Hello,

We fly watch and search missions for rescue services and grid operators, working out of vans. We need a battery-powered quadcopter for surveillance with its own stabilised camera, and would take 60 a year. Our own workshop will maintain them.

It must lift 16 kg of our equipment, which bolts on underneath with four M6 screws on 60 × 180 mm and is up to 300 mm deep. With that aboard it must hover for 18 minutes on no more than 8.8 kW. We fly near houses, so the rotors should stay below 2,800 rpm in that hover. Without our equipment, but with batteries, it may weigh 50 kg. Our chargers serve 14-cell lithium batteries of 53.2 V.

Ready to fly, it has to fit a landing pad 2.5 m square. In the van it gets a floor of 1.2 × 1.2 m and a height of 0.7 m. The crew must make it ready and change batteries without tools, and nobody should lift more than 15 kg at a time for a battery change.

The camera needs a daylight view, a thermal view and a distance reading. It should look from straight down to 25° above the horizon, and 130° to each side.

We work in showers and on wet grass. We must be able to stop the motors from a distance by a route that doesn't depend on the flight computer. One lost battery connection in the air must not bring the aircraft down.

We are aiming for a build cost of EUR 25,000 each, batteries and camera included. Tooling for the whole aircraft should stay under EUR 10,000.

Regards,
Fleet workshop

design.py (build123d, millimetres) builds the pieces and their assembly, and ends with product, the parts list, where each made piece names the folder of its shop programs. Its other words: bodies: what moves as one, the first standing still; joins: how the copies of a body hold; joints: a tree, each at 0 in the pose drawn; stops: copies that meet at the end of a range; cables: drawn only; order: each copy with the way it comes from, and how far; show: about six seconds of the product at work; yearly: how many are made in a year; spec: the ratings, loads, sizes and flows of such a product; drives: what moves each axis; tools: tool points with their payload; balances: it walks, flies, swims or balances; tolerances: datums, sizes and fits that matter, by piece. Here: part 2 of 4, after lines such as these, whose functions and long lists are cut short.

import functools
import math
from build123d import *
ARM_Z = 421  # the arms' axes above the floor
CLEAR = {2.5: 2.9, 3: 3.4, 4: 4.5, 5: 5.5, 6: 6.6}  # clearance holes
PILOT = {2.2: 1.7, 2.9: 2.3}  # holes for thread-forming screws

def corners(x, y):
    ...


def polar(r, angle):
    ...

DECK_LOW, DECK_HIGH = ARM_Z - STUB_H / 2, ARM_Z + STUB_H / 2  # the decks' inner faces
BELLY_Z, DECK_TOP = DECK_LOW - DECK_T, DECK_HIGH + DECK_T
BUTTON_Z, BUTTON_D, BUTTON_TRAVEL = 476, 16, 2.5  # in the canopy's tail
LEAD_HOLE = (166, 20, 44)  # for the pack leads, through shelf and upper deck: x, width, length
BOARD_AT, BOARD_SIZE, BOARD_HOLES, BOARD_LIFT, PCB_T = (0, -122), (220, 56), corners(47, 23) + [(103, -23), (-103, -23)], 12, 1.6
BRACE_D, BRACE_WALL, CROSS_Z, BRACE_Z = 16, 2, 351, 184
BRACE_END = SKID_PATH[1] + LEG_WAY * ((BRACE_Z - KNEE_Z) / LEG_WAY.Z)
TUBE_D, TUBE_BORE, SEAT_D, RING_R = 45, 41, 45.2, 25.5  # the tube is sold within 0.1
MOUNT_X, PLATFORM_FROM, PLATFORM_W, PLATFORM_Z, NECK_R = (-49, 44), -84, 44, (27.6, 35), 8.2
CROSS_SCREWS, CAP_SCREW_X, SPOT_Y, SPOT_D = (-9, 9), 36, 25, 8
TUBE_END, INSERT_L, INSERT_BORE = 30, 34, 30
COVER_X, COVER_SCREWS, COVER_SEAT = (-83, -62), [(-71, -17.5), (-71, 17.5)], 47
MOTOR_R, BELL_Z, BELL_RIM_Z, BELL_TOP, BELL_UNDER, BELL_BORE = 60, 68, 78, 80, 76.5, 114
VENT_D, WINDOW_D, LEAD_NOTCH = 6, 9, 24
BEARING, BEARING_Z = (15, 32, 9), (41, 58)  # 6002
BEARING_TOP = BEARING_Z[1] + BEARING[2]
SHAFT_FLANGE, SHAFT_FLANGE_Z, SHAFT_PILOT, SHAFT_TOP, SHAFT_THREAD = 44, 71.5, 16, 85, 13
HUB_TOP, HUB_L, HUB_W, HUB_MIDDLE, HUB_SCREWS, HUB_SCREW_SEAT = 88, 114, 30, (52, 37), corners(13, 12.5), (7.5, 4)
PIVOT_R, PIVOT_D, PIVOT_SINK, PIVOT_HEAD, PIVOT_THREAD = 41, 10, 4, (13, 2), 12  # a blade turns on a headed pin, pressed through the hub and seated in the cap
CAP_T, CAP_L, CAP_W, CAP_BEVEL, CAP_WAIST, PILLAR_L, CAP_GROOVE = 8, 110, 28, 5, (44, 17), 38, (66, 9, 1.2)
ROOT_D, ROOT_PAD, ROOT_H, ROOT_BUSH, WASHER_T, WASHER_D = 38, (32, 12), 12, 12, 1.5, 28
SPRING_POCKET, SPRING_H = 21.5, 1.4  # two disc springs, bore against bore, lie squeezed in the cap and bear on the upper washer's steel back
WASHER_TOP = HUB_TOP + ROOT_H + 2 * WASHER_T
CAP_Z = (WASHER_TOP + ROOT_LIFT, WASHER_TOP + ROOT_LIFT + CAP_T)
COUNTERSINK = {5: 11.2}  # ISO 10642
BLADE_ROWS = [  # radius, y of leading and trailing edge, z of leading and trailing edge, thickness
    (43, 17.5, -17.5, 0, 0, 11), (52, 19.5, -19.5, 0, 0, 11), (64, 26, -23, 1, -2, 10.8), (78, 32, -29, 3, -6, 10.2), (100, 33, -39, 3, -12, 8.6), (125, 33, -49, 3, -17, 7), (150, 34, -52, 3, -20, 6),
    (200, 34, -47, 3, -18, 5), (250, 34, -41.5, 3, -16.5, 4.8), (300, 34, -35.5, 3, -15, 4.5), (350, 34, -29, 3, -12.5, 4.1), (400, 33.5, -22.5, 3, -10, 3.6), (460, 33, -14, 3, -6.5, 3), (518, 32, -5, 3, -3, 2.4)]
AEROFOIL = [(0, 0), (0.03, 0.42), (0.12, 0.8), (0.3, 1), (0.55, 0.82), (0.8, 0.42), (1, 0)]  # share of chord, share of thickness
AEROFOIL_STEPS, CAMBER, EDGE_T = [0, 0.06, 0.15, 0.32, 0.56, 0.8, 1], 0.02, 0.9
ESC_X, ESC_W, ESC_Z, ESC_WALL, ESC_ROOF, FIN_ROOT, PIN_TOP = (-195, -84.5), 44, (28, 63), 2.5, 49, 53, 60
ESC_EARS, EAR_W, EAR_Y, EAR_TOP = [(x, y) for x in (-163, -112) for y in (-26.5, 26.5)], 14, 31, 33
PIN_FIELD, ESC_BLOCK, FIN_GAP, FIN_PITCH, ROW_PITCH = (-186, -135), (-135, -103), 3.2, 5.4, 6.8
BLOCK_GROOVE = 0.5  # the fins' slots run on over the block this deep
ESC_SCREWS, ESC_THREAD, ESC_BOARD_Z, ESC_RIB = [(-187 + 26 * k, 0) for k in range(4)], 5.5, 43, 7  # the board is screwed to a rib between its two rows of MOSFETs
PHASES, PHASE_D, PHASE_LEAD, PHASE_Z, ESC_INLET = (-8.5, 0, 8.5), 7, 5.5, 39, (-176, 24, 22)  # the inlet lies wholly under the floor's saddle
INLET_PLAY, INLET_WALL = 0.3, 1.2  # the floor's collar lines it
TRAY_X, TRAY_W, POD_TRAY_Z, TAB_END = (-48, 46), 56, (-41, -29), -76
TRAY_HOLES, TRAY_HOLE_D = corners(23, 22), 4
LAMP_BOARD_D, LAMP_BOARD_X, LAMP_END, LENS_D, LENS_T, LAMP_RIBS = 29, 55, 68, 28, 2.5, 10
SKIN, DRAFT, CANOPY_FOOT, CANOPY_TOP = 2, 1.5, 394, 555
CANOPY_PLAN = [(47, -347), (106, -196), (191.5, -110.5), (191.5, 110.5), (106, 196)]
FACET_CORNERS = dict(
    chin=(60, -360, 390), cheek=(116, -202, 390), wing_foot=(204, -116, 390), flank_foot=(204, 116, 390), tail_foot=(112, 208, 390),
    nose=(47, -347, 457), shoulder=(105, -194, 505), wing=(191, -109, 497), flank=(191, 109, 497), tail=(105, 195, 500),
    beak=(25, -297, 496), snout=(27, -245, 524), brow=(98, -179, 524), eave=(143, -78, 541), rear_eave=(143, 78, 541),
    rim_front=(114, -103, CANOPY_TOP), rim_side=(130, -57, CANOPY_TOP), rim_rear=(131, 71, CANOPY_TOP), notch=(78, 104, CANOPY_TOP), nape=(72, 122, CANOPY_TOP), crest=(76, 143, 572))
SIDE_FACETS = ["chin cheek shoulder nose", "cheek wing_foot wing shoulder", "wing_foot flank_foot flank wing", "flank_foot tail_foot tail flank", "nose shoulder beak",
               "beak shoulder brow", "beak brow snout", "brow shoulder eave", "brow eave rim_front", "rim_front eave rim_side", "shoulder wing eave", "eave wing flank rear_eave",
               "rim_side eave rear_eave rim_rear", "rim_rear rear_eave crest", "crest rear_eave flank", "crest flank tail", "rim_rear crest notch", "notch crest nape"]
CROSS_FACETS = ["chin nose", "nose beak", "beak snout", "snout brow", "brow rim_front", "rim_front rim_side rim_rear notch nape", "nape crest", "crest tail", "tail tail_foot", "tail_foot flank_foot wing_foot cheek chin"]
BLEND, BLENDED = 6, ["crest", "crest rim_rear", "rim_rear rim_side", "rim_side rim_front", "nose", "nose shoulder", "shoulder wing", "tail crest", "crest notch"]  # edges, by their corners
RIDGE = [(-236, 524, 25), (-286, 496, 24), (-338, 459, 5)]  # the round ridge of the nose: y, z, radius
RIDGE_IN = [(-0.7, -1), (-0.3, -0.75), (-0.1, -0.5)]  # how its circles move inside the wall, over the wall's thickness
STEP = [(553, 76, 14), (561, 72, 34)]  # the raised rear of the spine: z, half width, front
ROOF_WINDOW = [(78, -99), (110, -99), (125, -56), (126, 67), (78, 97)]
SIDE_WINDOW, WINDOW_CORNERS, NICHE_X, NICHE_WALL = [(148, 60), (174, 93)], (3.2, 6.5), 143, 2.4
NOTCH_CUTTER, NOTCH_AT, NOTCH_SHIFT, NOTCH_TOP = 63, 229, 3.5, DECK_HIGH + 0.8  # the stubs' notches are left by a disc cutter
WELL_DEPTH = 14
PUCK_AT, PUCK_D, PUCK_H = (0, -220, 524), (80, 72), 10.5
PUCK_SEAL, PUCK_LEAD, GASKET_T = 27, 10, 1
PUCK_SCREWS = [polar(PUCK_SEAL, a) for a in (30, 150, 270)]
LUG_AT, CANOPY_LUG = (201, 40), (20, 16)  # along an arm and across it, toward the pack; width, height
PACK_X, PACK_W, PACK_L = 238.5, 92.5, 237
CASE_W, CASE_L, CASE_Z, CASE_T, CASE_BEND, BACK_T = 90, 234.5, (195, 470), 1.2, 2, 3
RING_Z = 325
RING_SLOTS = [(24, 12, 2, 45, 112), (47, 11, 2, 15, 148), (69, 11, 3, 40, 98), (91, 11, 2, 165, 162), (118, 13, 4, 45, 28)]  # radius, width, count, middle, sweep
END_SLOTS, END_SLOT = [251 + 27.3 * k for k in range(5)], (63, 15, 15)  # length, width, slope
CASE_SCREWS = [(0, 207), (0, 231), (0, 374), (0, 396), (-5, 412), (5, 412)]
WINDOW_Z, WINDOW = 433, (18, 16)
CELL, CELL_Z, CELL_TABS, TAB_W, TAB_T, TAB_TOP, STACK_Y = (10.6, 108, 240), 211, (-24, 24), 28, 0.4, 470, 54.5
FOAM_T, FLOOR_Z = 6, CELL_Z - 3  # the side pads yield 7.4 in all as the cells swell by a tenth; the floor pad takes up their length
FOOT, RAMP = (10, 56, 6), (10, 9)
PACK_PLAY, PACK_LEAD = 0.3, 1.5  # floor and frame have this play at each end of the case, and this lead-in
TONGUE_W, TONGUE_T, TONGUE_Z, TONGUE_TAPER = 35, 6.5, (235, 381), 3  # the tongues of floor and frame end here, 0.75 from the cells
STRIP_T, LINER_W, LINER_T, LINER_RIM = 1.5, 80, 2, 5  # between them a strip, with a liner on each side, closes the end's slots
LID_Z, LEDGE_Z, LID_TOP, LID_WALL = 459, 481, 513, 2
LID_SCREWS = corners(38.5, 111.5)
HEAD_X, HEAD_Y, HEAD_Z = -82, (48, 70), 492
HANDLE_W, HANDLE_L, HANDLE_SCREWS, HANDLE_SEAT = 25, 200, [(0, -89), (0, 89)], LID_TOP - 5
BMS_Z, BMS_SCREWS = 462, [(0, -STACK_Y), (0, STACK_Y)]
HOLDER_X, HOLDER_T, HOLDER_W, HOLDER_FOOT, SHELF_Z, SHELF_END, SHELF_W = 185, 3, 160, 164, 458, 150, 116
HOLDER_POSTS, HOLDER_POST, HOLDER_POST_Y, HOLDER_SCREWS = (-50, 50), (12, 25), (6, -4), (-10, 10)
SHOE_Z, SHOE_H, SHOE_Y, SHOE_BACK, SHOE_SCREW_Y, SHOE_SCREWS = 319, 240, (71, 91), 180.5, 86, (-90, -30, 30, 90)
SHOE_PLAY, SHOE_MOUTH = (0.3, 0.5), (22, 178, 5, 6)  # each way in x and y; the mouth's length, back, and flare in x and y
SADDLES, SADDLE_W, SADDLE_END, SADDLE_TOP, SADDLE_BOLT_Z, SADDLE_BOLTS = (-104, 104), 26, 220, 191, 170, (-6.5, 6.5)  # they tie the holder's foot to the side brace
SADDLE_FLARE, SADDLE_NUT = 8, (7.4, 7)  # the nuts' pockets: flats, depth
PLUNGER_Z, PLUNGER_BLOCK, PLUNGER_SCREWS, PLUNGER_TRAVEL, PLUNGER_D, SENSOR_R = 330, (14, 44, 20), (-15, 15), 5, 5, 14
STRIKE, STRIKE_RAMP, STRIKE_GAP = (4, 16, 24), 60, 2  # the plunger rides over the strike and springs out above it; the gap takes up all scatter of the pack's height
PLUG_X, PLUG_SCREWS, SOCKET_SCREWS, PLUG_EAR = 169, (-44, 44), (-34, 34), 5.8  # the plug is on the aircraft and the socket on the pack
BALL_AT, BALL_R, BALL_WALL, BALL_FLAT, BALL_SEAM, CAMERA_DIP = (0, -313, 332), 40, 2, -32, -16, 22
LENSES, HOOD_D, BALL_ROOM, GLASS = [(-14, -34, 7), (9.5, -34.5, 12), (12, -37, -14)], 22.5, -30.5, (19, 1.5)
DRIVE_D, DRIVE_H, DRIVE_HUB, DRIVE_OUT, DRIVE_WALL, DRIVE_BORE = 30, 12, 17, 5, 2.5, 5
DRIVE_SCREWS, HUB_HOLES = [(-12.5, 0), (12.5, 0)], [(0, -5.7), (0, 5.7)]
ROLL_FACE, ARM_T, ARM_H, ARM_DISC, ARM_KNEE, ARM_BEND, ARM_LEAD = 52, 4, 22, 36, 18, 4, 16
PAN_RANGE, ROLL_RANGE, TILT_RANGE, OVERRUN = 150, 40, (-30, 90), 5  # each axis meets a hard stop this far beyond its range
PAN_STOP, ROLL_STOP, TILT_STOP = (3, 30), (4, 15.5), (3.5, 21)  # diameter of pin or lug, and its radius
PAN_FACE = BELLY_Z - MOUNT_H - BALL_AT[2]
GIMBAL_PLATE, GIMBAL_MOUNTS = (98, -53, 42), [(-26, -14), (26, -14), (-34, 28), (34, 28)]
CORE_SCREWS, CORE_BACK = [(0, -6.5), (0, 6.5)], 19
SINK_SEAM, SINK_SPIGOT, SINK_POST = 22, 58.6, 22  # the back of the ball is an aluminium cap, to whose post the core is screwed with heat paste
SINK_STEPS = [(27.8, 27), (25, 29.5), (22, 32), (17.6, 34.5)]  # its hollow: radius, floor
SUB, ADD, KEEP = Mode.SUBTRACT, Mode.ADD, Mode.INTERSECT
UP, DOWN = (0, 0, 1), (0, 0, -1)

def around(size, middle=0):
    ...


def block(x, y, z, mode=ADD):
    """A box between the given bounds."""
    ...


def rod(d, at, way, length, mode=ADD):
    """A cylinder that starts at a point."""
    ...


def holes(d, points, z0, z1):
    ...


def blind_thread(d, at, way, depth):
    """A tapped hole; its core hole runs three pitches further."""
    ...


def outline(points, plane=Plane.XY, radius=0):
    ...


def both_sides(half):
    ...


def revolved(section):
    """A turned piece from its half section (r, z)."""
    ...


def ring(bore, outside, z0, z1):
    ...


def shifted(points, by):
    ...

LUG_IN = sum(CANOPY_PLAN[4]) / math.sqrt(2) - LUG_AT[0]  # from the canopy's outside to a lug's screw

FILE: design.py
SHAFT_FOOT = BEARING_Z[0] + 0.3
SHAFT_STEM = [(BEARING[0] / 2 - 0.6, SHAFT_FOOT), (BEARING[0] / 2, SHAFT_FOOT + 0.6), (BEARING[0] / 2, BEARING_TOP), (9.5, BEARING_TOP), (9.5, SHAFT_FLANGE_Z), (SHAFT_FLANGE / 2, SHAFT_FLANGE_Z), (SHAFT_FLANGE / 2, BELL_UNDER)]
SHAFT_NOSE = [(SHAFT_PILOT / 2 - 0.6, SHAFT_TOP), (SHAFT_PILOT / 2 - 0.02, SHAFT_TOP - 0.6), (SHAFT_PILOT / 2 - 0.02, BELL_UNDER), (SHAFT_FLANGE / 2, BELL_UNDER)]


def make_shaft():
    with BuildPart() as shaft:
        add(revolved([(0, SHAFT_FOOT)] + SHAFT_STEM + SHAFT_NOSE[-2::-1] + [(0, SHAFT_TOP)]))
        blind_thread(6, (0, 0, SHAFT_FOOT), UP, SHAFT_THREAD)
        holes(4, HUB_SCREWS, SHAFT_FLANGE_Z, BELL_UNDER)
    return shaft.part


SPACER_L, INNER_SPACER, OUTER_SPACER = BEARING_Z[1] - BEARING_Z[0] - BEARING[2], (15.1, 19), (28, 31.9)


def make_inner_spacer():
    return ring(*INNER_SPACER, 0, SPACER_L)


def make_outer_spacer():
    return ring(*OUTER_SPACER, 0, SPACER_L)


PIVOTS = [(PIVOT_R, 0), (-PIVOT_R, 0)]
PIVOT_SEAT = BELL_TOP + PIVOT_HEAD[1]
CAP_SEAT = CAP_Z[0] + PIVOT_SINK
PIVOT_JOURNAL, PIVOT_PRESS = PIVOT_D / 2 - 0.01, PIVOT_D / 2 + 0.015
PIVOT_SECTION = [(PIVOT_JOURNAL - 0.4, CAP_SEAT), (PIVOT_JOURNAL, CAP_SEAT - 0.4), (PIVOT_JOURNAL, HUB_TOP), (PIVOT_PRESS, HUB_TOP - 0.5), (PIVOT_PRESS, PIVOT_SEAT), (PIVOT_HEAD[0] / 2, PIVOT_SEAT), (PIVOT_HEAD[0] / 2, BELL_TOP + 0.2)]
BLADE_BUSH = (PIVOT_D + 0.05, ROOT_BUSH, ROOT_H - 0.4)


def make_pivot_pin():
    with BuildPart() as pin:
        add(revolved([(0, CAP_SEAT), *PIVOT_SECTION, (0, PIVOT_SECTION[-1][1])]))
        blind_thread(5, (0, 0, CAP_SEAT), DOWN, PIVOT_THREAD)
    return pin.part


def make_blade_bush():
    bore, outside, length = BLADE_BUSH
    return ring(bore, outside, 0, length)


def make_hub():
    with BuildPart() as hub:
        with BuildSketch(Plane.XY.offset(BELL_TOP)):
            SlotOverall(HUB_L, HUB_W)
            add(outline([(x * s, y * s) for s in (1, -1) for x, y in both_sides([(HUB_MIDDLE[0] / 2 + 14, HUB_W / 2), (HUB_MIDDLE[0] / 2 - 6, HUB_MIDDLE[1] / 2)])]))
        extrude(amount=HUB_TOP - BELL_TOP)
        holes(SHAFT_PILOT, [(0, 0)], BELL_TOP, HUB_TOP)
        holes(CLEAR[4], HUB_SCREWS, BELL_TOP, HUB_TOP)
        holes(HUB_SCREW_SEAT[0], HUB_SCREWS, HUB_TOP - HUB_SCREW_SEAT[1], HUB_TOP)
        holes(PIVOT_D, PIVOTS, BELL_TOP, HUB_TOP)
        holes(PIVOT_HEAD[0] + 1, PIVOTS, BELL_TOP, PIVOT_SEAT)
    return hub.part


def make_hub_cap():
    with BuildPart() as cap:
        with BuildSketch(Plane.XY.offset(CAP_Z[0])):
            SlotOverall(CAP_L, CAP_W)
        extrude(amount=CAP_Z[1] - CAP_Z[0])
        chamfer(cap.edges().group_by(Axis.Z)[-1], CAP_BEVEL)
        with BuildSketch(Plane.XY.offset(CAP_Z[0])):
            with Locations((0, CAP_WAIST[1] / 2 + 10), (0, -CAP_WAIST[1] / 2 - 10)):
                RectangleRounded(CAP_WAIST[0] + 4, 20, 4.2)
        extrude(amount=10, mode=SUB)
        with BuildSketch(Plane.XY.offset(HUB_TOP)):
            RectangleRounded(PILLAR_L, CAP_WAIST[1], 2)
        extrude(amount=CAP_Z[0] - HUB_TOP)
        with BuildSketch(Plane.XY.offset(CAP_Z[1])):
            SlotOverall(*CAP_GROOVE[:2])
        extrude(amount=-CAP_GROOVE[2], mode=SUB)
        holes(SPRING_POCKET, PIVOTS, CAP_Z[0], WASHER_TOP + SPRING_H)
        holes(PIVOT_D + 0.01, PIVOTS, CAP_Z[0], CAP_SEAT)
        with Locations(*[(x, y, CAP_Z[1]) for x, y in PIVOTS]):
            CounterSinkHole(CLEAR[5] / 2, COUNTERSINK[5] / 2, counter_sink_angle=90)
    return cap.part


def blade_skin(row, side, hand):
    """Points of a section's upper (1) or lower (-1) skin, from the blade's pivot."""
    r, y0, y1, z0, z1, thick = row
    rise = CAMBER * (y0 - y1) * min(1, max(0, r - BLADE_ROWS[1][0]) / 60)
    return [(r - PIVOT_R, hand * (y0 + (y1 - y0) * f), z0 + (z1 - z0) * f + 4 * rise * f * (1 - f) + side * (EDGE_T + (thick - EDGE_T) * h) / 2) for f, h in AEROFOIL]


def blade_loft(hand):
    sections = []
    for row in BLADE_ROWS:
        over, under = blade_skin(row, 1, hand), blade_skin(row, -1, hand)
        sections.append(Wire([Edge.make_spline(over, parameters=AEROFOIL_STEPS), Edge.make_line(over[-1], under[-1]), Edge.make_spline(under, parameters=AEROFOIL_STEPS), Edge.make_line(under[0], over[0])]))
    return Solid.make_loft(sections)


def blade(hand):
    """The root is solid, with a flat pad round the pivot. It bears about 30 MPa in a loaded hover and 50 at full thrust."""
    with BuildPart() as part:
        add(blade_loft(hand))
        (reach, nose), r = ROOT_PAD, ROOT_D / 2
        tangent = math.degrees(math.acos((r - nose) / (reach - nose)))
        big, small = [[(x + px, s * py) for s in (1, -1)] for x, (px, py) in ((0, polar(r, tangent)), (reach - nose, polar(nose, tangent)))]
        with BuildSketch():
            with BuildLine():
                ThreePointArc(big[0], (-r, 0), big[1])
                ThreePointArc(small[0], (reach, 0), small[1])
                for a, b in zip(big, small):
                    Line(a, b)
            make_face()
        extrude(amount=ROOT_H / 2, both=True, taper=2)
        holes(ROOT_BUSH, [(0, 0)], -ROOT_H, ROOT_H)
    return part.part


def make_blade_ccw():
    return blade(1)


def make_blade_cw():
    # one diagonal takes the opposite hand, or the aircraft could not hold its heading
    return blade(-1)


FIN_SLOTS = [FIN_PITCH * (k - 2.5) for k in range(6)]
PIN_ROWS = [PIN_FIELD[0] + FIN_GAP / 2 + ROW_PITCH * k for k in range(7)] + [ESC_BLOCK[0] - FIN_GAP / 2, ESC_BLOCK[1] + FIN_GAP / 2]
FIN_RUNS = [(ESC_X[0] - 1, PIN_ROWS[-2]), (PIN_ROWS[-1], ESC_X[1] + 1)]
ESC_BEVEL = (ESC_Z[1] - FIN_ROOT - 1) * math.tan(math.radians(30))
ESC_SECTION = both_sides([(ESC_W / 2, ESC_Z[0]), (ESC_W / 2, FIN_ROOT + 1), (ESC_W / 2 - ESC_BEVEL, ESC_Z[1])])
ESC_MIDDLE, ESC_L = sum(ESC_X) / 2, ESC_X[1] - ESC_X[0]
ESC_SEAT = ESC_BOARD_Z + PCB_T
ESC_BAY = (ESC_W - ESC_RIB) / 2 - ESC_WALL  # width of the room on each side of the rib


def make_esc_case():
    with BuildPart() as case:
        extrude(outline(ESC_SECTION, Plane.YZ.offset(ESC_X[0])), ESC_L, dir=(1, 0, 0))
        with BuildSketch(Plane.XY.offset(ESC_Z[0])) as ears:
            with Locations((ESC_MIDDLE, 0)):
                Rectangle(ESC_L, ESC_W)
            with Locations(*[(x, 0) for x, _ in ESC_EARS[::2]]):
                RectangleRounded(EAR_W, 2 * EAR_Y, 4)
            fillet(ears.vertices().filter_by(lambda v: abs(abs(v.Y) - ESC_W / 2) < 1e-4 and ESC_X[0] + 1 < v.X < ESC_X[1] - 1), 3.2)
        extrude(amount=EAR_TOP - ESC_Z[0])
        block(PIN_FIELD, around(ESC_W), (PIN_TOP, ESC_Z[1]), SUB)
        with BuildSketch(Plane.XY.offset(FIN_ROOT)):
            with Locations(*[(x, 0) for x in PIN_ROWS]):
                Rectangle(FIN_GAP, ESC_W + 2)
            for x0, x1 in FIN_RUNS:
                with Locations(*[((x0 + x1) / 2, y) for y in FIN_SLOTS]):
                    Rectangle(x1 - x0, FIN_GAP)
        extrude(amount=ESC_Z[1] - FIN_ROOT, mode=SUB)
        with BuildSketch(Plane.XY.offset(ESC_Z[0])):
            with Locations((ESC_MIDDLE, 0)):
                RectangleRounded(ESC_L - 2 * ESC_WALL, ESC_W - 2 * ESC_WALL, 5.2)
        extrude(amount=ESC_SEAT - ESC_Z[0], mode=SUB)
        with BuildSketch(Plane.XY.offset(ESC_SEAT)):
            with Locations(*[(ESC_MIDDLE, s * (ESC_RIB + ESC_BAY) / 2) for s in (1, -1)]):
                RectangleRounded(ESC_L - 2 * ESC_WALL, ESC_BAY, 5.2)
        extrude(amount=ESC_ROOF - ESC_SEAT, mode=SUB)
        for y in FIN_SLOTS:
            block(ESC_BLOCK, around(FIN_GAP, y), (ESC_Z[1] - BLOCK_GROOVE, ESC_Z[1]), SUB)
        holes(CLEAR[3], ESC_EARS, ESC_Z[0], EAR_TOP)
        for x, y in ESC_SCREWS:
            blind_thread(3, (x, y, ESC_SEAT), UP, ESC_THREAD)
        for y in PHASES:
            rod(PHASE_D, (ESC_X[1], y, PHASE_Z), (-1, 0, 0), 5, SUB)
    return case.part


def make_esc_floor():
    with BuildPart() as floor:
        block(ESC_X, around(ESC_W), (ESC_Z[0] - 1.6, ESC_Z[0]))
        with BuildSketch(Plane.XY.offset(ESC_Z[0])):  # a lip locates it in the case
            with Locations((ESC_MIDDLE, 0)):
                RectangleRounded(ESC_L - 2 * ESC_WALL - 0.5, ESC_W - 2 * ESC_WALL - 0.5, 5)
                RectangleRounded(ESC_L - 2 * ESC_WALL - 3, ESC_W - 2 * ESC_WALL - 3, 4, mode=SUB)
        extrude(amount=1.5)
        for x in ((ESC_X[0] + 1, ESC_EARS[0][0] + 6), around(12, ESC_EARS[-1][0])):  # saddles
            block(x, around(32), (16.5, ESC_Z[0] - 1))
        rod(TUBE_D, (ESC_X[0], 0, 0), (1, 0, 0), ESC_L, SUB)
        for inset, mode in ((INLET_PLAY, ADD), (INLET_PLAY + INLET_WALL, SUB)):  # the collar keeps the leads off the carbon's edge
            with BuildSketch():
                with Locations((ESC_INLET[0], 0)):
                    SlotOverall(*[size - 2 * inset for size in ESC_INLET[1:]])
            extrude(amount=ESC_Z[0], mode=mode)
        rod(TUBE_BORE - 1, (ESC_X[0], 0, 0), (1, 0, 0), ESC_L, SUB)
    return floor.part


def make_esc_strap():
    first, last, top = ESC_EARS[0][0], ESC_EARS[-1][0], ESC_Z[0] - 0.6
    x = (first - 8, last + 8)
    with BuildPart() as strap:
        rod(2 * RING_R, (x[0], 0, 0), (1, 0, 0), x[1] - x[0])
        block(x, around(2 * RING_R), (0, top))
        with BuildSketch(Plane.XY.offset(15)):
            with Locations((first, 0), (last, 0)):
                RectangleRounded(EAR_W + 1, 2 * EAR_Y, 4)
        extrude(amount=top - 15)
        rod(TUBE_D, (x[0], 0, 0), (1, 0, 0), 100, SUB)
        block(x, around(TUBE_D), (0, top), SUB)
        with BuildSketch(Plane.XZ):
            with Locations(((first + last) / 2, -16)):
                RectangleRounded(last - first - 16, 40, 10)
        extrude(amount=40, both=True, mode=SUB)
        holes(PILOT[2.9], ESC_EARS, 15, top)
    return strap.part


def make_lead_cover():
    section = both_sides([(ESC_W / 2, PLATFORM_Z[1]), (ESC_W / 2, FIN_ROOT), (ESC_W / 2 - 6, ESC_Z[1] - 1)])
    with BuildPart() as cover:
        extrude(outline(section, Plane.YZ.offset(COVER_X[0])), COVER_X[1] - COVER_X[0], dir=(1, 0, 0))
        block((COVER_X[0] + 2, COVER_X[1] - 2), around(LEAD_NOTCH), (PLATFORM_Z[1], ESC_Z[1] - 3), SUB)
        block(COVER_X, around(LEAD_NOTCH), (PLATFORM_Z[1], PHASE_Z + 3.5), SUB)
        holes(CLEAR[3], COVER_SCREWS, PLATFORM_Z[1], COVER_SEAT)
        holes(7, COVER_SCREWS, COVER_SEAT, ESC_Z[1])
        for x, y in COVER_SCREWS:
            block(around(7, x), (y, 2 * y), (COVER_SEAT, ESC_Z[1]), SUB)
    return cover.part


def make_pod_tray():
    z0, z1 = POD_TRAY_Z
    with BuildPart() as tray:
        with BuildSketch(Plane.XY.offset(z0)):
            with Locations((sum(TRAY_X) / 2, 0)):
                RectangleRounded(TRAY_X[1] - TRAY_X[0], TRAY_W, 3)
        extrude(amount=z1 - z0)
        block((TRAY_X[0] + 2, TRAY_X[1] - 2), around(TRAY_W - 4), (z0, z1 - 2), SUB)
        for s in (1, -1):
            block((TAB_END, TRAY_X[0] + 3), (s * TRAY_W / 2, s * (TRAY_W / 2 - 6)), (z0, z0 + 3))
        for x in ((TRAY_X[0] + 1, TRAY_X[0] + 13), (-19, 17), (MOUNT_X[1] - 14, MOUNT_X[1])):  # cradles
            block(x, around(22), (z1 - 2, -22))
        holes(3, [(TAB_END + 4, s * (TRAY_W / 2 - 3)) for s in (1, -1)], z0, z0 + 3)
        block((TRAY_X[1] - 2, TRAY_X[1] + 10), around(20), (z0, -27))  # accessory socket
        rod(10, (TRAY_X[1] - 4, 0, z0 + 7), (1, 0, 0), 20, SUB)
        rod(2 * RING_R, (TRAY_X[0], 0, 0), (1, 0, 0), MOUNT_X[1] - TRAY_X[0], SUB)
        holes(CLEAR[4], [(x, 0) for x in CROSS_SCREWS], z0, 0)
        holes(TRAY_HOLE_D, TRAY_HOLES, z0, z1)
    return tray.part


def make_lamp_cap():
    x = MOUNT_X[1]
    with BuildPart() as cap:
        add(revolved([(18.5, TUBE_END + 0.5), (21.6, TUBE_END + 0.5), (22.35, TUBE_END + 1.3), (22.35, x), (26.5, x), (26.5, x + 4), (21, x + 4), (21, x + 6.5), (17.5, x + 6.5), (16.5, LAMP_END - 7),
                      (17.5, LAMP_END - 6), (17.5, LAMP_END - 2), (15.8, LAMP_END), (LENS_D / 2 + 0.15, LAMP_END), (LENS_D / 2 + 0.15, LAMP_END - LENS_T), (12.5, LAMP_END - LENS_T), (12.5, LAMP_BOARD_X + PCB_T),
                      (LAMP_BOARD_D / 2 + 0.2, LAMP_BOARD_X + PCB_T), (LAMP_BOARD_D / 2 + 0.2, x + 4), (18.5, x + 1)]))
        rib = extrude(outline([(16, x + 6), (20.5, x + 6), (17.4, LAMP_END - 5), (16, LAMP_END - 5)], Plane.XZ), 1.4, both=True, mode=Mode.PRIVATE)
        with PolarLocations(0, LAMP_RIBS):
            add(rib)
        for s in (1, -1):
            rod(7, (0, s * (LAMP_BOARD_D / 2 + 0.4), CAP_SCREW_X), (0, s, 0), 5)  # bosses
        holes(2, [polar(23.8, 45 + 90 * k) for k in range(4)], x + 1.5, x + 4)
        rod(PILOT[2.9], (0, -30, CAP_SCREW_X), (0, 1, 0), 60, SUB)
        rod(2, (0, 0, x + 1.5), (1, 0, 0), 30, SUB)  # drain
    return cap.part


LENS_SECTION = [(0, LENS_T + 1), (7.5, LENS_T + 1), (8.5, LENS_T), (LENS_D / 2, LENS_T), (LENS_D / 2, 0), (0, 0)]


def make_lamp_lens():
    return revolved(LENS_SECTION)


def make_lamp_board():
    with BuildPart() as board:
        rod(LAMP_BOARD_D, (0, 0, 0), UP, PCB_T)
    return board.part


# ================================================================ Canopy
def faceted(wall):
    """The solid under the canopy's facets, those of the roof moved in by wall."""
    points = {(name, s): Vector(s * x, y, z) for name, (x, y, z) in FACET_CORNERS.items() for s in (1, -1)}
    facets = [[(name, s) for name in f.split()[:1] + f.split()[1:][::s]] for f in SIDE_FACETS for s in (1, -1)]
    facets += [[(name, s) for s in (1, -1) for name in f.split()[::s]] for f in CROSS_FACETS]

    def normal(facet):
        return sum((points[a].cross(points[b]) for a, b in zip(facet, facet[1:] + facet[:1])), Vector()).normalized()

    if wall:
        moves = {}
        for key, point in points.items():
            roofs, move = [normal(f) for f in facets if key in f and normal(f).Z > 0.3], Vector()
            for _ in range(40 if roofs else 0):
                move -= sum((n * (n.dot(move) + wall) for n in roofs), Vector()) / len(roofs)
            level = point.Z in (CANOPY_TOP, PUCK_AT[2])
            moves[key] = Vector(move.X, move.Y, -wall if level else move.Z)
        points = {key: point + moves[key] for key, point in points.items()}
    faces = []
    for f in facets:
        flat = all(abs(normal(f).dot(points[key] - points[f[0]])) < 1e-7 for key in f)
        faces += [Face(Wire.make_polygon([points[key] for key in part])) for part in ([f] if flat else [[f[0], a, b] for a, b in zip(f[1:], f[2:])])]
    return Solid(Shell(faces))


def corners_of(edge):
    """The names of the facet corners at which an edge of the canopy ends."""
    return {min(FACET_CORNERS, key=lambda name: math.dist(FACET_CORNERS[name], (abs(end.X), end.Y, end.Z))) for end in edge.vertices()}

@functools.cache
def canopy_body(wall=0):
    """The canopy's outer shape, or with wall the room inside it."""
    with BuildSketch(Plane.XY.offset(CANOPY_FOOT - 1.5 * wall)) as plan:
        add(outline(both_sides(CANOPY_PLAN)))
        fillet(plan.vertices().group_by(Axis.Y)[0], 16)
        fillet(plan.vertices().filter_by(lambda v: abs(v.X) > 100), 8)
        if wall:
            offset(amount=-wall)
    with BuildPart() as body:
        add(faceted(wall))
        extrude(plan.sketch, 180, dir=UP, taper=DRAFT, mode=KEEP)
        fillet([e for e in body.edges() if e.length > 5 and corners_of(e) in [set(names.split()) for names in BLENDED]], BLEND - wall)
        loft([Face(Wire.make_circle(r - wall, Plane((0, y + dy * wall, z + dz * wall)))) for (y, z, r), (dy, dz) in zip(RIDGE, RIDGE_IN)], ruled=True)
        with BuildPart() as step:
            loft([outline(both_sides([(half - 0.6 * wall, front + wall / 5), (half - 0.6 * wall - 4, 140)]), Plane.XY.offset(z - wall)) for z, half, front in STEP], ruled=True)
            fillet([e for e in step.edges() if e.center().Y < 139 and e.center().Z > STEP[0][0] + 1 - wall], BLEND - wall)
    return body.part


TAIL_IN = Vector(0, -math.cos(math.radians(DRAFT)), -math.sin(math.radians(DRAFT)))
BUTTON_AT = Vector(0, CANOPY_PLAN[-1][1] - (BUTTON_Z - CANOPY_FOOT + 1.5 * SKIN) * math.tan(math.radians(DRAFT)) - SKIN, BUTTON_Z) - TAIL_IN * (SKIN + 0.08)


def side_window():
    return SIDE_WINDOW + [(230, SIDE_WINDOW[1][1]), (230, -SIDE_WINDOW[1][1])] + [(x, -y) for x, y in reversed(SIDE_WINDOW)]


def make_canopy():
    with BuildPart() as canopy:
        add(canopy_body())
        add(canopy_body(SKIN), mode=SUB)
        for s in (1, -1):
            extrude(outline([(s * x, y) for x, y in ROOF_WINDOW], Plane.XY.offset(CANOPY_TOP - SKIN - 2), WINDOW_CORNERS[0]), 20, dir=UP, mode=SUB)
            extrude(outline([(s * x, y) for x, y in side_window()], Plane.XY.offset(CANOPY_FOOT), WINDOW_CORNERS[1]), CANOPY_TOP - CANOPY_FOOT, dir=UP, mode=SUB)
        with BuildSketch(Plane.XY.offset(CANOPY_FOOT)):
            with PolarLocations(NOTCH_AT, 4, start_angle=45):
                SlotCenterToCenter(2 * NOTCH_SHIFT, NOTCH_CUTTER, rotation=90)
        extrude(amount=NOTCH_TOP - CANOPY_FOOT, mode=SUB)
        holes(CLEAR[3], shifted(PUCK_SCREWS, PUCK_AT), PUCK_AT[2] - 5, PUCK_AT[2])
        holes(PUCK_LEAD, [PUCK_AT[:2]], PUCK_AT[2] - 5, PUCK_AT[2])
        rod(BUTTON_D + 0.5, BUTTON_AT - TAIL_IN, TAIL_IN, 3 * SKIN, SUB)
    return canopy.part


def make_niche():
    """It closes the canopy's side behind the head of a pack."""
    with BuildPart() as niche:
        with BuildSketch(Plane.XY.offset(DECK_TOP + 0.5)):
            for wall, mode in ((NICHE_WALL, ADD), (0, SUB)):
                with Locations((NICHE_X + 40, 0)):
                    RectangleRounded(80 + 2 * wall, 2 * (SIDE_WINDOW[1][1] + wall), 3 + wall, mode=mode)
        extrude(amount=CANOPY_TOP - DECK_TOP)
        for turn in (0, 180):  # one shape fits both sides
            add(Rot(0, 0, turn) * canopy_body(SKIN), mode=KEEP)
    return niche.part


def make_top_panel():
    top = CANOPY_TOP - 0.5
    with BuildPart() as panel:
        block(around(2 * ROOF_WINDOW[0][0] + 4), (-80, 5), (CANOPY_TOP - SKIN - 2, CANOPY_TOP - SKIN))
        for s in (1, -1):
            for inset, z0, z1, mode in ((0.4, top - 7, top, ADD), (4, top - WELL_DEPTH - 1.5, top - 7, ADD), (2, top - 4, top, SUB), (5.5, top - WELL_DEPTH, top, SUB)):
                with BuildSketch(Plane.XY.offset(z0)):
                    add(outline([(s * x, y) for x, y in ROOF_WINDOW]))
                    offset(amount=-inset - 3)
                    offset(amount=3)
                extrude(amount=z1 - z0, dir=UP, mode=mode)
    return panel.part


def make_puck():
    r0, r1 = PUCK_D[0] / 2, PUCK_D[1] / 2
    with BuildPart() as puck:
        add(revolved([(0, 0), (r0, 0), (r1, PUCK_H), (0, PUCK_H)]))
        fillet(puck.edges().group_by(Axis.Z)[-1], 3)
        add(revolved([(0, 0), (r0 - 2.5, 0), (r1 - 2, PUCK_H - 2), (0, PUCK_H - 2)]), mode=SUB)
        add(ring(2 * PUCK_SEAL - 3, 2 * PUCK_SEAL + 3, 0, PUCK_H - 1))  # it seals where the canopy is flat
        for x, y in PUCK_SCREWS:
            rod(7, (x, y, 0), UP, PUCK_H - 1)
        holes(PILOT[2.9], PUCK_SCREWS, 0, PUCK_H - 2)
    return puck.part


def make_puck_gasket():
    with BuildPart() as gasket:
        with BuildSketch():
            Circle(PUCK_D[0] / 2 - 0.5)
            Circle(PUCK_LEAD / 2, mode=SUB)
            with Locations(*PUCK_SCREWS):
                Circle(CLEAR[3] / 2, mode=SUB)
        extrude(amount=GASKET_T)
    return gasket.part


def make_canopy_lug():
    wall = LUG_IN - SKIN - 0.1
    face = [wall - (z + DECK_LOW - CANOPY_FOOT + 1.5 * SKIN) * math.tan(math.radians(DRAFT)) for z in (0, CANOPY_LUG[1])]
    with BuildPart() as lug:
        extrude(outline([(-6, 0), (face[0], 0), (face[1], CANOPY_LUG[1]), (-6, CANOPY_LUG[1] - 5)], Plane.XZ), CANOPY_LUG[0] / 2, both=True)
        holes(5, [(0, 0)], 0, 9)
    return lug.part


# ================================================================ Pack and holder
CASE_X, CASE_Y = CASE_W / 2, CASE_L / 2
ROOM_X, ROOM_Y = (BACK_T - CASE_X, CASE_X - CASE_T), CASE_Y - CASE_T  # inside the case
INSIDE_Y = ROOM_Y - PACK_PLAY  # the ends of floor and frame
CELLS_X = sum(ROOM_X) / 2
SHOE_HOLES = [(y, SHOE_Z + z) for y in (-SHOE_SCREW_Y, SHOE_SCREW_Y) for z in SHOE_SCREWS]
CELL_X = [CELLS_X + CELL[0] * (k - 3) for k in range(7)]


def case_face():
    """The ring of slots in the case's outer face, in y and z."""
    with BuildSketch() as slots:
        for radius, width, count, middle, sweep_angle in RING_SLOTS:
            for k in range(count):
                points = [polar(radius, middle + 360 * k / count + f * sweep_angle) for f in (-0.5, 0, 0.5)]
                SlotArc(Edge.make_three_point_arc(*shifted(points, (0, RING_Z))), width)
    return slots.sketch


def case_end():
    """The openings in each end of the case, in x and z."""
    with BuildSketch() as openings:
        with Locations(*[(0, z) for z in END_SLOTS]):
            SlotOverall(*END_SLOT[:2], rotation=-END_SLOT[2])
        with Locations(*CASE_SCREWS):
            Circle(1.3)
        with Locations((0, WINDOW_Z)):
            RectangleRounded(*WINDOW, 2)
    return openings.sketch


def make_pack_case():
    with BuildPart() as case:
        with BuildSketch(Plane.XY.offset(CASE_Z[0])):
            with Locations((-10, 0)):
                RectangleRounded(CASE_W + 20, CASE_L, CASE_BEND + CASE_T)
                RectangleRounded(CASE_W + 20 - 2 * CASE_T, CASE_L - 2 * CASE_T, CASE_BEND, mode=SUB)
            Rectangle(CASE_W, CASE_L + 2, mode=KEEP)
        extrude(amount=CASE_Z[1] - CASE_Z[0])
        extrude(Plane.YZ * case_face(), CASE_W, dir=(1, 0, 0), mode=SUB)
        extrude(Plane.XZ * case_end(), CASE_L, both=True, mode=SUB)
    return case.part


def make_pack_back():
    with BuildPart() as back:
        with BuildSketch():
            with Locations((0, sum(CASE_Z) / 2)):
                Rectangle(2 * ROOM_Y, CASE_Z[1] - CASE_Z[0])
            with Locations((0, CASE_Z[0])):
                Rectangle(RAMP[0] + 1, 2 * RAMP[1] + 1, mode=SUB)
        extrude(amount=BACK_T)
        holes(3, SHOE_HOLES, 0, BACK_T)
    return back.part


def make_pack_strike():
    thick, width, length = STRIKE
    rise = thick / 2 * math.tan(math.radians(STRIKE_RAMP))
    with BuildPart() as strike:
        extrude(outline([(-thick / 2, 0), (-thick / 2, rise - length), (thick / 2, -rise - length), (thick / 2, 0)], Plane.XZ), width / 2, both=True)
    return strike.part


def pack_insert(back, front, tip):
    """A plate that fills the case's section, with a tongue at each end. Its front goes in first, led by the tongues' tapered tips."""
    k = math.copysign(1, front - back)
    with BuildPart(mode=Mode.PRIVATE) as insert:
        with BuildSketch(Plane.XY.offset(back)):
            with Locations((CELLS_X, 0)):
                RectangleRounded(ROOM_X[1] - ROOM_X[0] - 0.4, 2 * INSIDE_Y, 3)
        extrude(amount=front - back)
        chamfer(insert.edges().group_by(Axis.Z)[-1 if k > 0 else 0], PACK_LEAD)
        root, knee, inner = front - k * PACK_LEAD, tip - k * TONGUE_TAPER, INSIDE_Y - TONGUE_T
        tongue = [(INSIDE_Y, root), (INSIDE_Y, knee), (INSIDE_Y - PACK_LEAD / 2, tip), (inner + PACK_LEAD, tip), (inner, knee), (inner, root)]
        for s in (1, -1):
            extrude(outline([(s * y, z) for y, z in tongue], Plane.YZ), TONGUE_W / 2, both=True)
    return insert.part


def case_pilots():
    for x, z in CASE_SCREWS:
        for s in (1, -1):
            rod(PILOT[2.2], (x, s * INSIDE_Y, z), (0, -s, 0), TONGUE_T - 0.9, SUB)


def make_pack_floor():
    seat = BRACE_END.X - PACK_X
    with BuildPart() as floor:
        add(pack_insert(CASE_Z[0], FLOOR_Z, TONGUE_Z[0]))
        with Locations((CELLS_X, 0, CASE_Z[0])), GridLocations(27.5, 52, 3, 4):  # ribs carry the cells to the ends
            Box(24.5, 50, 2 * (FLOOR_Z - CASE_Z[0] - 2), mode=SUB)
        for s in (1, -1):
            block((ROOM_X[0] + 0.2, seat + 12), (s * (ROOM_Y - 3), s * (ROOM_Y - 13)), (BRACE_Z + BRACE_D / 2, CASE_Z[0]))  # pads rest on the side brace
        block((ROOM_X[1] - FOOT[0], ROOM_X[1] - 0.2), around(FOOT[1]), (CASE_Z[0], CASE_Z[0] + 2))  # land for the foot
        block((ROOM_X[0] + 0.2, ROOM_X[0] + 6), around(RAMP[0] + 4), (CASE_Z[0], FLOOR_Z - PACK_LEAD))
        block((-CASE_X, ROOM_X[0] + 1), around(RAMP[0]), (CASE_Z[0], CASE_Z[0] + RAMP[1]))
        extrude(outline([(-CASE_X, CASE_Z[0]), (ROOM_X[0] + 1.5, CASE_Z[0]), (-CASE_X, CASE_Z[0] + RAMP[1] - 1)], Plane.XZ), RAMP[0] / 2, both=True, mode=SUB)
        case_pilots()
    return floor.part


def make_end_strip():
    """It is bonded to the case all round the five slots, and shuts fingers, stones and rain out from the cells."""
    low, high = TONGUE_Z[0] + 0.5, TONGUE_Z[1] - 0.5
    screw = next(at for at in CASE_SCREWS if low < at[1] < high)
    with BuildPart() as strip:
        block(around(LINER_W), (low - LINER_RIM, high), (0, STRIP_T + LINER_T))
        block(around(TONGUE_W + 1), (low - LINER_RIM, low), (0, TONGUE_T), SUB)
        for s in (1, -1):
            block((s * TONGUE_W / 2, s * (LINER_W / 2 - LINER_RIM)), (low + 2, high - LINER_RIM), (0, STRIP_T), SUB)
        rod(7, (*screw, 0), UP, TONGUE_T + PACK_PLAY)
        holes(PILOT[2.2], [screw], 0, TONGUE_T + PACK_PLAY - 0.9)
    return strip.part


def make_pack_foot():
    with BuildPart() as foot:
        with BuildSketch():
            RectangleRounded(*FOOT[:2], 2)
        extrude(amount=FOOT[2])
    return foot.part


def make_pack_frame():
    z = CELL_Z + CELL[2]
    with BuildPart() as frame:
        add(pack_insert(LEDGE_Z - 3, z, TONGUE_Z[1]))
        block((ROOM_X[0] + 2, ROOM_X[1] - 2), around(2 * ROOM_Y - 20), (z + 2, LEDGE_Z), SUB)
        for s in (1, -1):
            block(around(64), (s * (INSIDE_Y - 2), s * (ROOM_Y - 11)), (z + 2, LEDGE_Z), SUB)
            for y in CELL_TABS:
                block(around(74, CELLS_X), around(TAB_W + 3, s * STACK_Y + y), (z, z + 2), SUB)  # the cells' tabs pass here
            rod(3, (0, s * ROOM_Y, WINDOW_Z), (0, -s, 0), 6, SUB)  # way for the button's lead
            rod(3, (0, s * (ROOM_Y - 4), WINDOW_Z), UP, z + 2 - WINDOW_Z, SUB)
        for x, y in BMS_SCREWS:
            rod(7, (x, y, z), UP, BMS_Z - z)
        holes(PILOT[2.9], BMS_SCREWS, z + 2, BMS_Z)
        holes(PILOT[2.9], LID_SCREWS, LEDGE_Z - 16, LEDGE_Z)
        case_pilots()
    return frame.part


def make_pack_lid():
    head = [(-PACK_W / 2 + 4, -HEAD_Y[1]), (-PACK_W / 2 + 4, HEAD_Y[1]), (HEAD_X + 20, HEAD_Y[1]), (HEAD_X, HEAD_Y[0]), (HEAD_X, -HEAD_Y[0]), (HEAD_X + 20, -HEAD_Y[1])]
    with BuildPart() as lid:
        with BuildSketch(Plane.XY.offset(LID_Z)):
            RectangleRounded(PACK_W, PACK_L, 2)
        extrude(amount=LEDGE_Z - LID_Z)
        with BuildSketch(Plane.XY.offset(LEDGE_Z)):
            Rectangle(PACK_W - 3, PACK_L - 3)
            with Locations(*corners(PACK_W / 2 - 3, PACK_L / 2 - 3)):
                Circle(10, mode=SUB)
        extrude(amount=LID_TOP - LEDGE_Z)
        extrude(outline(head, Plane.XY.offset(HEAD_Z), 3), LID_TOP - HEAD_Z, dir=UP)
        block(around(CASE_W + 0.5), around(CASE_L + 0.5), (LID_Z, LEDGE_Z - 3), SUB)
        with BuildSketch(Plane.XY.offset(LID_Z)):
            Rectangle(PACK_W - 7, PACK_L - 7)
            with Locations(*corners(PACK_W / 2 - 3, PACK_L / 2 - 3)):
                Circle(12, mode=SUB)
        extrude(amount=LID_TOP - LID_WALL - LID_Z, mode=SUB)
        block((HEAD_X + 3, -PACK_W / 2 + 4), around(56), (HEAD_Z + LID_WALL, LID_TOP - LID_WALL), SUB)
        for s in (1, -1):
            block((HEAD_X + 22, -PACK_W / 2 + 4), (s * 40, s * (HEAD_Y[1] - 2)), (HEAD_Z + LID_WALL, LID_TOP - LID_WALL), SUB)
        block(around(18, PLUG_X - PACK_X), around(48), (HEAD_Z, HEAD_Z + 4), SUB)
        for plane, half in ((Plane.XZ, PACK_W / 2), (Plane.YZ, PACK_L / 2)):  # the skirt's edge rises to the middle of each face
            extrude(outline([(2 - half, LID_Z), (half - 2, LID_Z), (0, LID_Z + 5)], plane), PACK_L, both=True, mode=SUB)
        holes(CLEAR[3], LID_SCREWS, LID_Z, LEDGE_Z)
        for x, y in HANDLE_SCREWS:  # ribs carry the handle's pull to the walls
            block(around(PACK_W - 4), around(18, y), (LID_TOP - 16, LID_TOP - 1))
            block(around(PACK_W - 7), around(12, y), (LID_TOP - 16, HANDLE_SEAT), SUB)
        holes(CLEAR[4], HANDLE_SCREWS, LID_Z, LID_TOP)
        holes(PILOT[2.9], [(PLUG_X - PACK_X, y) for y in SOCKET_SCREWS], HEAD_Z, HEAD_Z + 10)
    return lid.part


def make_pack_window():
    """The bezel round a power button."""
    with BuildPart() as window:
        with BuildSketch():
            RectangleRounded(WINDOW[0] - 0.4, WINDOW[1] - 0.4, 2)
        extrude(amount=2.6)
        block(around(WINDOW[0] - 5), around(WINDOW[1] - 5), (0, 2.6), SUB)
    return window.part


def make_pack_shoe():
    """A channel that runs on the holder's edge, with a funnel at each end; drawn for +y."""
    length, back, flare_x, flare_y = SHOE_MOUTH
    slot, edge = around(HOLDER_T + 2 * SHOE_PLAY[0], HOLDER_X + HOLDER_T / 2 - PACK_X), HOLDER_W / 2 + SHOE_PLAY[1]
    throat = [(slot[0], 60), (slot[1], 60), (slot[1], edge), (slot[0], edge)]
    mouth = [(slot[0] - flare_x, 60), (-CASE_X - 1, 60), (-CASE_X - 1, edge + flare_y), (slot[0] - flare_x, edge + flare_y)]
    side = [(SHOE_BACK - PACK_X, length - SHOE_H / 2), (back - PACK_X, length / 2 - SHOE_H / 2), (back - PACK_X, -SHOE_H / 2), (-CASE_X, -SHOE_H / 2)]
    with BuildPart() as shoe:
        extrude(outline(side + [(x, -z) for x, z in reversed(side)], Plane.XZ.offset(-SHOE_Y[0])), SHOE_Y[1] - SHOE_Y[0], dir=(0, 1, 0))
        extrude(outline(throat), SHOE_H / 2, both=True, mode=SUB)
        for s in (1, -1):
            loft([outline(throat, Plane.XY.offset(s * (SHOE_H / 2 - length))), outline(mouth, Plane.XY.offset(s * SHOE_H / 2))], ruled=True, mode=SUB)
        for z in SHOE_SCREWS:
            rod(CLEAR[3], (-CASE_X, SHOE_SCREW_Y, z), (-1, 0, 0), 20, SUB)
    return shoe.part


def make_cell_pad():
    with BuildPart() as pad:
        block(around(2 * CELL[1]), around(CELL[2] - 10), (0, FOAM_T))
    return pad.part


def make_floor_pad():
    with BuildPart() as pad:
        block(around(7 * CELL[0]), around(2 * CELL[1]), (0, CELL_Z - FLOOR_Z))
    return pad.part


HOLDER_BEND = 4
SADDLE_HOLES = [(y + dy, SADDLE_BOLT_Z) for y in SADDLES for dy in SADDLE_BOLTS]
HOLDER_HOLES = [(y - math.copysign(HOLDER_POST_Y[1], y), ARM_Z + z) for y in HOLDER_POSTS for z in HOLDER_SCREWS]
HOLDER_TOP = SHELF_Z - HOLDER_T - HOLDER_BEND  # where the shelf's bend begins


def holder_face():
    """The holder's upright face, in y and z."""
    with BuildSketch() as face:
        add(outline(both_sides([(SADDLES[1] + SADDLE_W / 2, HOLDER_FOOT), (SADDLES[1] + SADDLE_W / 2, BRACE_Z), (HOLDER_W / 2, CASE_Z[0]), (HOLDER_W / 2, HOLDER_TOP - 24), (HOLDER_W / 2 - 4, HOLDER_TOP - 4), (SHELF_W / 2, HOLDER_TOP - 4), (SHELF_W / 2, HOLDER_TOP)])))
        with Locations((0, 262)):
            RectangleRounded(120, 96, 16, mode=SUB)
        with Locations((0, 372)):
            RectangleRounded(120, 44, 16, mode=SUB)
        with Locations(*HOLDER_HOLES):  # the saddles set its height from the welded brace, before the pack goes in
            SlotCenterToCenter(3, CLEAR[5], rotation=90, mode=SUB)
        with Locations(*[(y, PLUNGER_Z) for y in PLUNGER_SCREWS], *SADDLE_HOLES):
            Circle(CLEAR[4] / 2, mode=SUB)
        with Locations((0, PLUNGER_Z)):
            Circle(5.5, mode=SUB)
    return face.sketch


def holder_shelf():
    """The shelf for the plug, in x and y."""
    with BuildSketch() as shelf:
        add(outline([(SHELF_END, -SHELF_W / 2), (HOLDER_X - HOLDER_BEND, -SHELF_W / 2), (HOLDER_X - HOLDER_BEND, SHELF_W / 2), (SHELF_END, SHELF_W / 2)]))
        with Locations((LEAD_HOLE[0], 0)):
            SlotOverall(LEAD_HOLE[2], LEAD_HOLE[1] - 2, rotation=90, mode=SUB)
        with Locations(*[(PLUG_X, y) for y in PLUG_SCREWS]):
            Circle(4.2 / 2, mode=SUB)
    return shelf.sketch


def make_pack_holder():
    with BuildPart() as holder:
        extrude(Plane.YZ.offset(HOLDER_X) * holder_face(), HOLDER_T, dir=(1, 0, 0))
        extrude(Plane.XY.offset(SHELF_Z) * holder_shelf(), HOLDER_T, dir=DOWN)
        with BuildSketch(Plane.XZ):
            with Locations((HOLDER_X - HOLDER_BEND, HOLDER_TOP)):
                Circle(HOLDER_BEND + HOLDER_T)
                Circle(HOLDER_BEND, mode=SUB)
                Rectangle(20, 20, align=Align.MIN, mode=KEEP)
        extrude(amount=SHELF_W / 2, both=True)
    return holder.part


def make_saddle():
    """It takes the side brace from below."""
    seat = BRACE_D + 0.4
    with BuildPart() as saddle:
        with BuildSketch(Plane.XZ):
            add(outline([(HOLDER_X + HOLDER_T, HOLDER_FOOT), (SADDLE_END, HOLDER_FOOT), (SADDLE_END, SADDLE_TOP), (HOLDER_X + HOLDER_T, SADDLE_TOP)]))
            with Locations((BRACE_END.X, BRACE_Z - BRACE_D / 2 + seat)):
                SlotOverall(2 * seat, seat, rotation=90, mode=SUB)
            chamfer(vertices().group_by(Axis.Y)[-1].sort_by(Axis.X)[:3], 1.5)
            with Locations((SADDLE_END, SADDLE_TOP)):
                Rectangle(SADDLE_FLARE, SADDLE_FLARE + 1.5, align=(Align.MIN, Align.MAX))
            with Locations((SADDLE_END + SADDLE_FLARE, SADDLE_TOP - SADDLE_FLARE - 1.5)):
                Circle(SADDLE_FLARE, mode=SUB)
        extrude(amount=SADDLE_W / 2, both=True)
        for y in SADDLE_BOLTS:
            rod(CLEAR[4], (HOLDER_X, y, SADDLE_BOLT_Z), (1, 0, 0), SADDLE_END - HOLDER_X, SUB)
        with BuildSketch(Plane.YZ.offset(SADDLE_END)):
            with Locations(*[(y, SADDLE_BOLT_Z) for y in SADDLE_BOLTS]):
                RegularPolygon(SADDLE_NUT[0] / 2, 6, major_radius=False)
        extrude(amount=-SADDLE_NUT[1], mode=SUB)
    return saddle.part


def make_plunger_block():
    with BuildPart() as part:
        Box(*PLUNGER_BLOCK)
        for y, d in [(0, 10)] + [(y, 4) for y in PLUNGER_SCREWS]:
            rod(d, (-10, y, 0), (1, 0, 0), 20, SUB)
    return part.part


# ================================================================ Gimbal
TILT_FACE = BALL_FLAT + DRIVE_WALL
YOKE_TOP = PAN_FACE - DRIVE_OUT
YOKE_BACK = YOKE_TOP - 0.5  # it passes under the plate's screws
PAN_SEAT = Plane((0, 0, PAN_FACE))
ROLL_SEAT = Plane((0, ROLL_FACE, 0), x_dir=(1, 0, 0), z_dir=(0, 1, 0))
TILT_SEAT = Plane((TILT_FACE, 0, 0), x_dir=(0, 0, 1), z_dir=(1, 0, 0))
TILT_HUB_SEAT = Plane(Rot(CAMERA_DIP, 0, 0) * TILT_SEAT.location)
HUB_GRIP = 2.6  # wall under the heads of the screws in a motor's hub


ARM_IN = (TILT_FACE - DRIVE_OUT, ROLL_FACE - DRIVE_OUT - ARM_T)  # the arm's inner faces, in x at the tilt motor and in y at the roll motor
ARM_OUT = ARM_IN[0] - ARM_T


def lug_at(stop, angle, side):
    """Where a lug stands that the roll arm's edge meets when the arm points OVERRUN past an angle."""
    d, r = stop
    return polar(r, angle + side * (OVERRUN + math.degrees(math.asin((ARM_H + d) / 2 / r))))


def drive_seat(seat):
    """Holes in the wall that a gimbal motor's case is screwed to."""
    with Locations(seat):
        holes(DRIVE_HUB + 1, [(0, 0)], -DRIVE_WALL - 1, 0)
        holes(CLEAR[2.5], DRIVE_SCREWS, -DRIVE_WALL - 1, 0)


def hub_seat(seat):
    """Holes in the yoke that a gimbal motor's hub is screwed to."""
    with Locations(seat):
        holes(DRIVE_BORE, [(0, 0)], -DRIVE_OUT - 8, -DRIVE_OUT)
        holes(CLEAR[2.5], HUB_HOLES, -DRIVE_OUT - 8, -DRIVE_OUT)
        holes(5.2, HUB_HOLES, -DRIVE_OUT - 8, -DRIVE_OUT - HUB_GRIP)


def make_gimbal_plate():
    width, front, rear = GIMBAL_PLATE
    with BuildPart() as plate:
        with BuildSketch():
            with Locations((0, (front + rear) / 2)):
                RectangleRounded(width, rear - front, 13)
        extrude(amount=DRIVE_WALL)
        holes(CLEAR[4], GIMBAL_MOUNTS, 0, DRIVE_WALL)
        holes(PAN_STOP[0], [(0, -PAN_STOP[1])], 0, DRIVE_WALL)  # the yoke meets this screw's shank
        drive_seat(Plane.XY.offset(DRIVE_WALL))
    return plate.part


def make_plate_pad():
    with BuildPart() as pad:
        with BuildSketch():
            RectangleRounded(36, 14, 2)
        extrude(amount=2.5)
    return pad.part


def make_pan_yoke():
    wall = (ROLL_FACE - DRIVE_WALL, ROLL_FACE)
    with BuildPart() as yoke:
        with BuildSketch(Plane.YZ) as side:
            add(outline([(0, BALL_R + 1), (wall[0], BALL_R + 1), (wall[0], 10), (wall[1] + 6, 10), (wall[1] + 6, YOKE_BACK), (0, YOKE_BACK)]))
            inside, outside = side.vertices().filter_by(lambda v: v.X > 1 and v.Y > BALL_R).sort_by(Axis.X)
            fillet(inside, 28)
            fillet(side.vertices().sort_by_distance(outside)[0], 12)
        extrude(amount=11, both=True)
        rod(24, (0, 0, BALL_R + 1), UP, YOKE_TOP - BALL_R - 1)
        rod(DRIVE_D + 5, (0, wall[0], 0), (0, 1, 0), DRIVE_WALL + DRIVE_H + 4)
        rod(DRIVE_D + 1, (0, wall[1], 0), (0, 1, 0), 30, SUB)
        for s in (1, -1):
            x, z = lug_at(ROLL_STOP, 180 + s * ROLL_RANGE, s)
            rod(ROLL_STOP[0] - 0.02, (x, ARM_IN[1] + 1, z), (0, 1, 0), wall[0] - ARM_IN[1])
        drive_seat(ROLL_SEAT)
        hub_seat(Plane(PAN_SEAT.origin, x_dir=(0, 1, 0)))
        block(around(3), (0, 36), (20, BALL_R + 3), SUB)  # way for the lead
        block(around(3), (32, 42), (20, YOKE_TOP), SUB)
        block(around(3), (32, 60), (YOKE_BACK - 2, YOKE_TOP), SUB)
    return yoke.part


def make_roll_cover():
    with BuildPart() as cover:
        add(revolved([(0, 0), (DRIVE_D / 2 + 2.5, 0), (DRIVE_D / 2 + 2.5, 0.8), (DRIVE_D / 2 + 1, 2), (0, 2)]))
        add(ring(DRIVE_D - 2, DRIVE_D + 0.7, -1.2, 0))
        holes(6, [(0, 0)], 0, 2)
    return cover.part


def make_roll_arm():
    """A strip with two bends of 45 degrees."""
    x, y = ARM_IN
    with BuildPart() as arm:
        with BuildSketch():
            with BuildLine():
                for t in (0, ARM_T):
                    slant = ARM_KNEE + t * (2 - math.sqrt(2))
                    FilletPolyline((x - t, 0), (x - t, y + t - slant), (x - t + slant, y + t), (0, y + t), radius=ARM_BEND + t)
                Line((x, 0), (ARM_OUT, 0))
                Line((0, y), (0, y + ARM_T))
            make_face()
        extrude(amount=ARM_H / 2, both=True)
        rod(ARM_H, (0, y, 0), (0, 1, 0), ARM_T)
        rod(ARM_DISC, (x, 0, 0), (-1, 0, 0), ARM_T)
        for motor in (ROLL_SEAT, TILT_HUB_SEAT):
            with Locations(motor):
                holes(DRIVE_BORE, [(0, 0)], -DRIVE_OUT - ARM_T, -DRIVE_OUT)
                holes(CLEAR[2.5], HUB_HOLES, -DRIVE_OUT - ARM_T, -DRIVE_OUT)
        rod(3, (x, ARM_LEAD, 0), (-1, 0, 0), ARM_T, SUB)  # way for the leads
    return arm.part


def make_tilt_cover():
    r = ARM_DISC / 2
    with BuildPart() as cover:
        add(revolved([(0, 3), (r - 3, 3), (r - 3, 0), (r, 0), (r, 2.5), (r - 2, 5), (0, 5)]))
        block(around(3), around(2 * ARM_LEAD + 1.6), (0, 2), SUB)  # the leads come in under its rim
    return cover.part


def make_ball_rear():
    with BuildPart() as shell:
        Sphere(BALL_R, rotation=(90, 0, 0))
        block((BALL_FLAT, BALL_R), (BALL_SEAM, SINK_SEAM), around(2 * BALL_R), KEEP)
        with BuildPart(mode=SUB):
            Sphere(BALL_R - BALL_WALL, rotation=(90, 0, 0))
            block((TILT_FACE, BALL_R), (-BALL_R, CORE_BACK), around(2 * BALL_R), KEEP)
        rod(SINK_SPIGOT + 0.3, (0, CORE_BACK, 0), (0, 1, 0), BALL_R, SUB)
        with BuildPart():  # a lip, whose ends meet the front shell's flat, centres and clocks it
            Sphere(BALL_R - BALL_WALL - 0.2, rotation=(90, 0, 0))
            block((TILT_FACE + 0.2, BALL_R), (BALL_SEAM - 2.5, BALL_SEAM), around(2 * BALL_R), KEEP)
            rod(2 * math.sqrt((BALL_R - 1) ** 2 - (BALL_SEAM + 2) ** 2) - 2, (0, BALL_SEAM, 0), (0, 1, 0), 2)
            block((TILT_FACE + 0.2, BALL_R), around(2 * BALL_R), around(2 * BALL_R), KEEP)
            rod(63, (0, 0, 0), (0, -1, 0), 30, SUB)
        for dip, s in zip(TILT_RANGE, (1, -1)):
            rod(TILT_STOP[0] - 0.02, (BALL_FLAT + 1, *lug_at(TILT_STOP, -dip, s)), (-1, 0, 0), BALL_FLAT - ARM_OUT)
        drive_seat(TILT_SEAT)
    return shell.part


SINK_RIM = math.sqrt(BALL_R**2 - SINK_SEAM**2)
SINK_OUTSIDE = [(SINK_SPIGOT / 2 - 0.4, CORE_BACK), (SINK_SPIGOT / 2, CORE_BACK + 0.4), (SINK_SPIGOT / 2, SINK_SEAM), (SINK_RIM, SINK_SEAM)]
SINK_HOLE = 5.4


def make_ball_cap():
    """The camera's heat sink; its z is the ball's y. It keeps the 4 W core 20 K over the air in flight, and 37 K after an hour on the ground."""
    with BuildPart() as cap:
        with BuildSketch(Plane.XZ):
            with BuildLine():
                Polyline((0, BALL_R), (0, CORE_BACK), *SINK_OUTSIDE)
                RadiusArc(SINK_OUTSIDE[-1], (0, BALL_R), -BALL_R)
            make_face()
        revolve(axis=Axis.Z)
        block((-BALL_R, BALL_FLAT), around(2 * BALL_R), (0, BALL_R), SUB)
        for r, floor in SINK_STEPS:
            with BuildSketch(Plane.XY.offset(CORE_BACK)):
                Circle(r)
                Circle(SINK_POST / 2, mode=SUB)
            extrude(amount=floor - CORE_BACK, mode=SUB)
        holes(CLEAR[2.5], CORE_SCREWS, CORE_BACK, BALL_R)
        holes(SINK_HOLE, CORE_SCREWS, CORE_BACK + HUB_GRIP, BALL_R)
    return cap.part


def make_ball_front():
    with BuildPart() as shell:
        Sphere(BALL_R, rotation=(90, 0, 0))
        block((BALL_FLAT, BALL_R), (-BALL_R, BALL_SEAM), around(2 * BALL_R), KEEP)
        for x, y, z in LENSES:
            rod(HOOD_D, (x, -20, z), (0, -1, 0), -y - 20)
        with BuildPart(mode=SUB):
            Sphere(BALL_R - BALL_WALL, rotation=(90, 0, 0))
            block((TILT_FACE, BALL_R), (BALL_ROOM, 0), around(2 * BALL_R), KEEP)
        for x, y, z in LENSES:
            rod(GLASS[0] - 2, (x, -20, z), (0, -1, 0), 30, SUB)
            rod(GLASS[0] + 0.3, (x, y + GLASS[1], z), (0, -1, 0), 10, SUB)
    return shell.part


# ================================================================ Bought parts, drawn to their outer sizes
CAP_HEADS = {3: (5.5, 2.5), 4: (7, 3), 5: (8.5, 4), 6: (10, 5)}  # ISO 4762: head, key
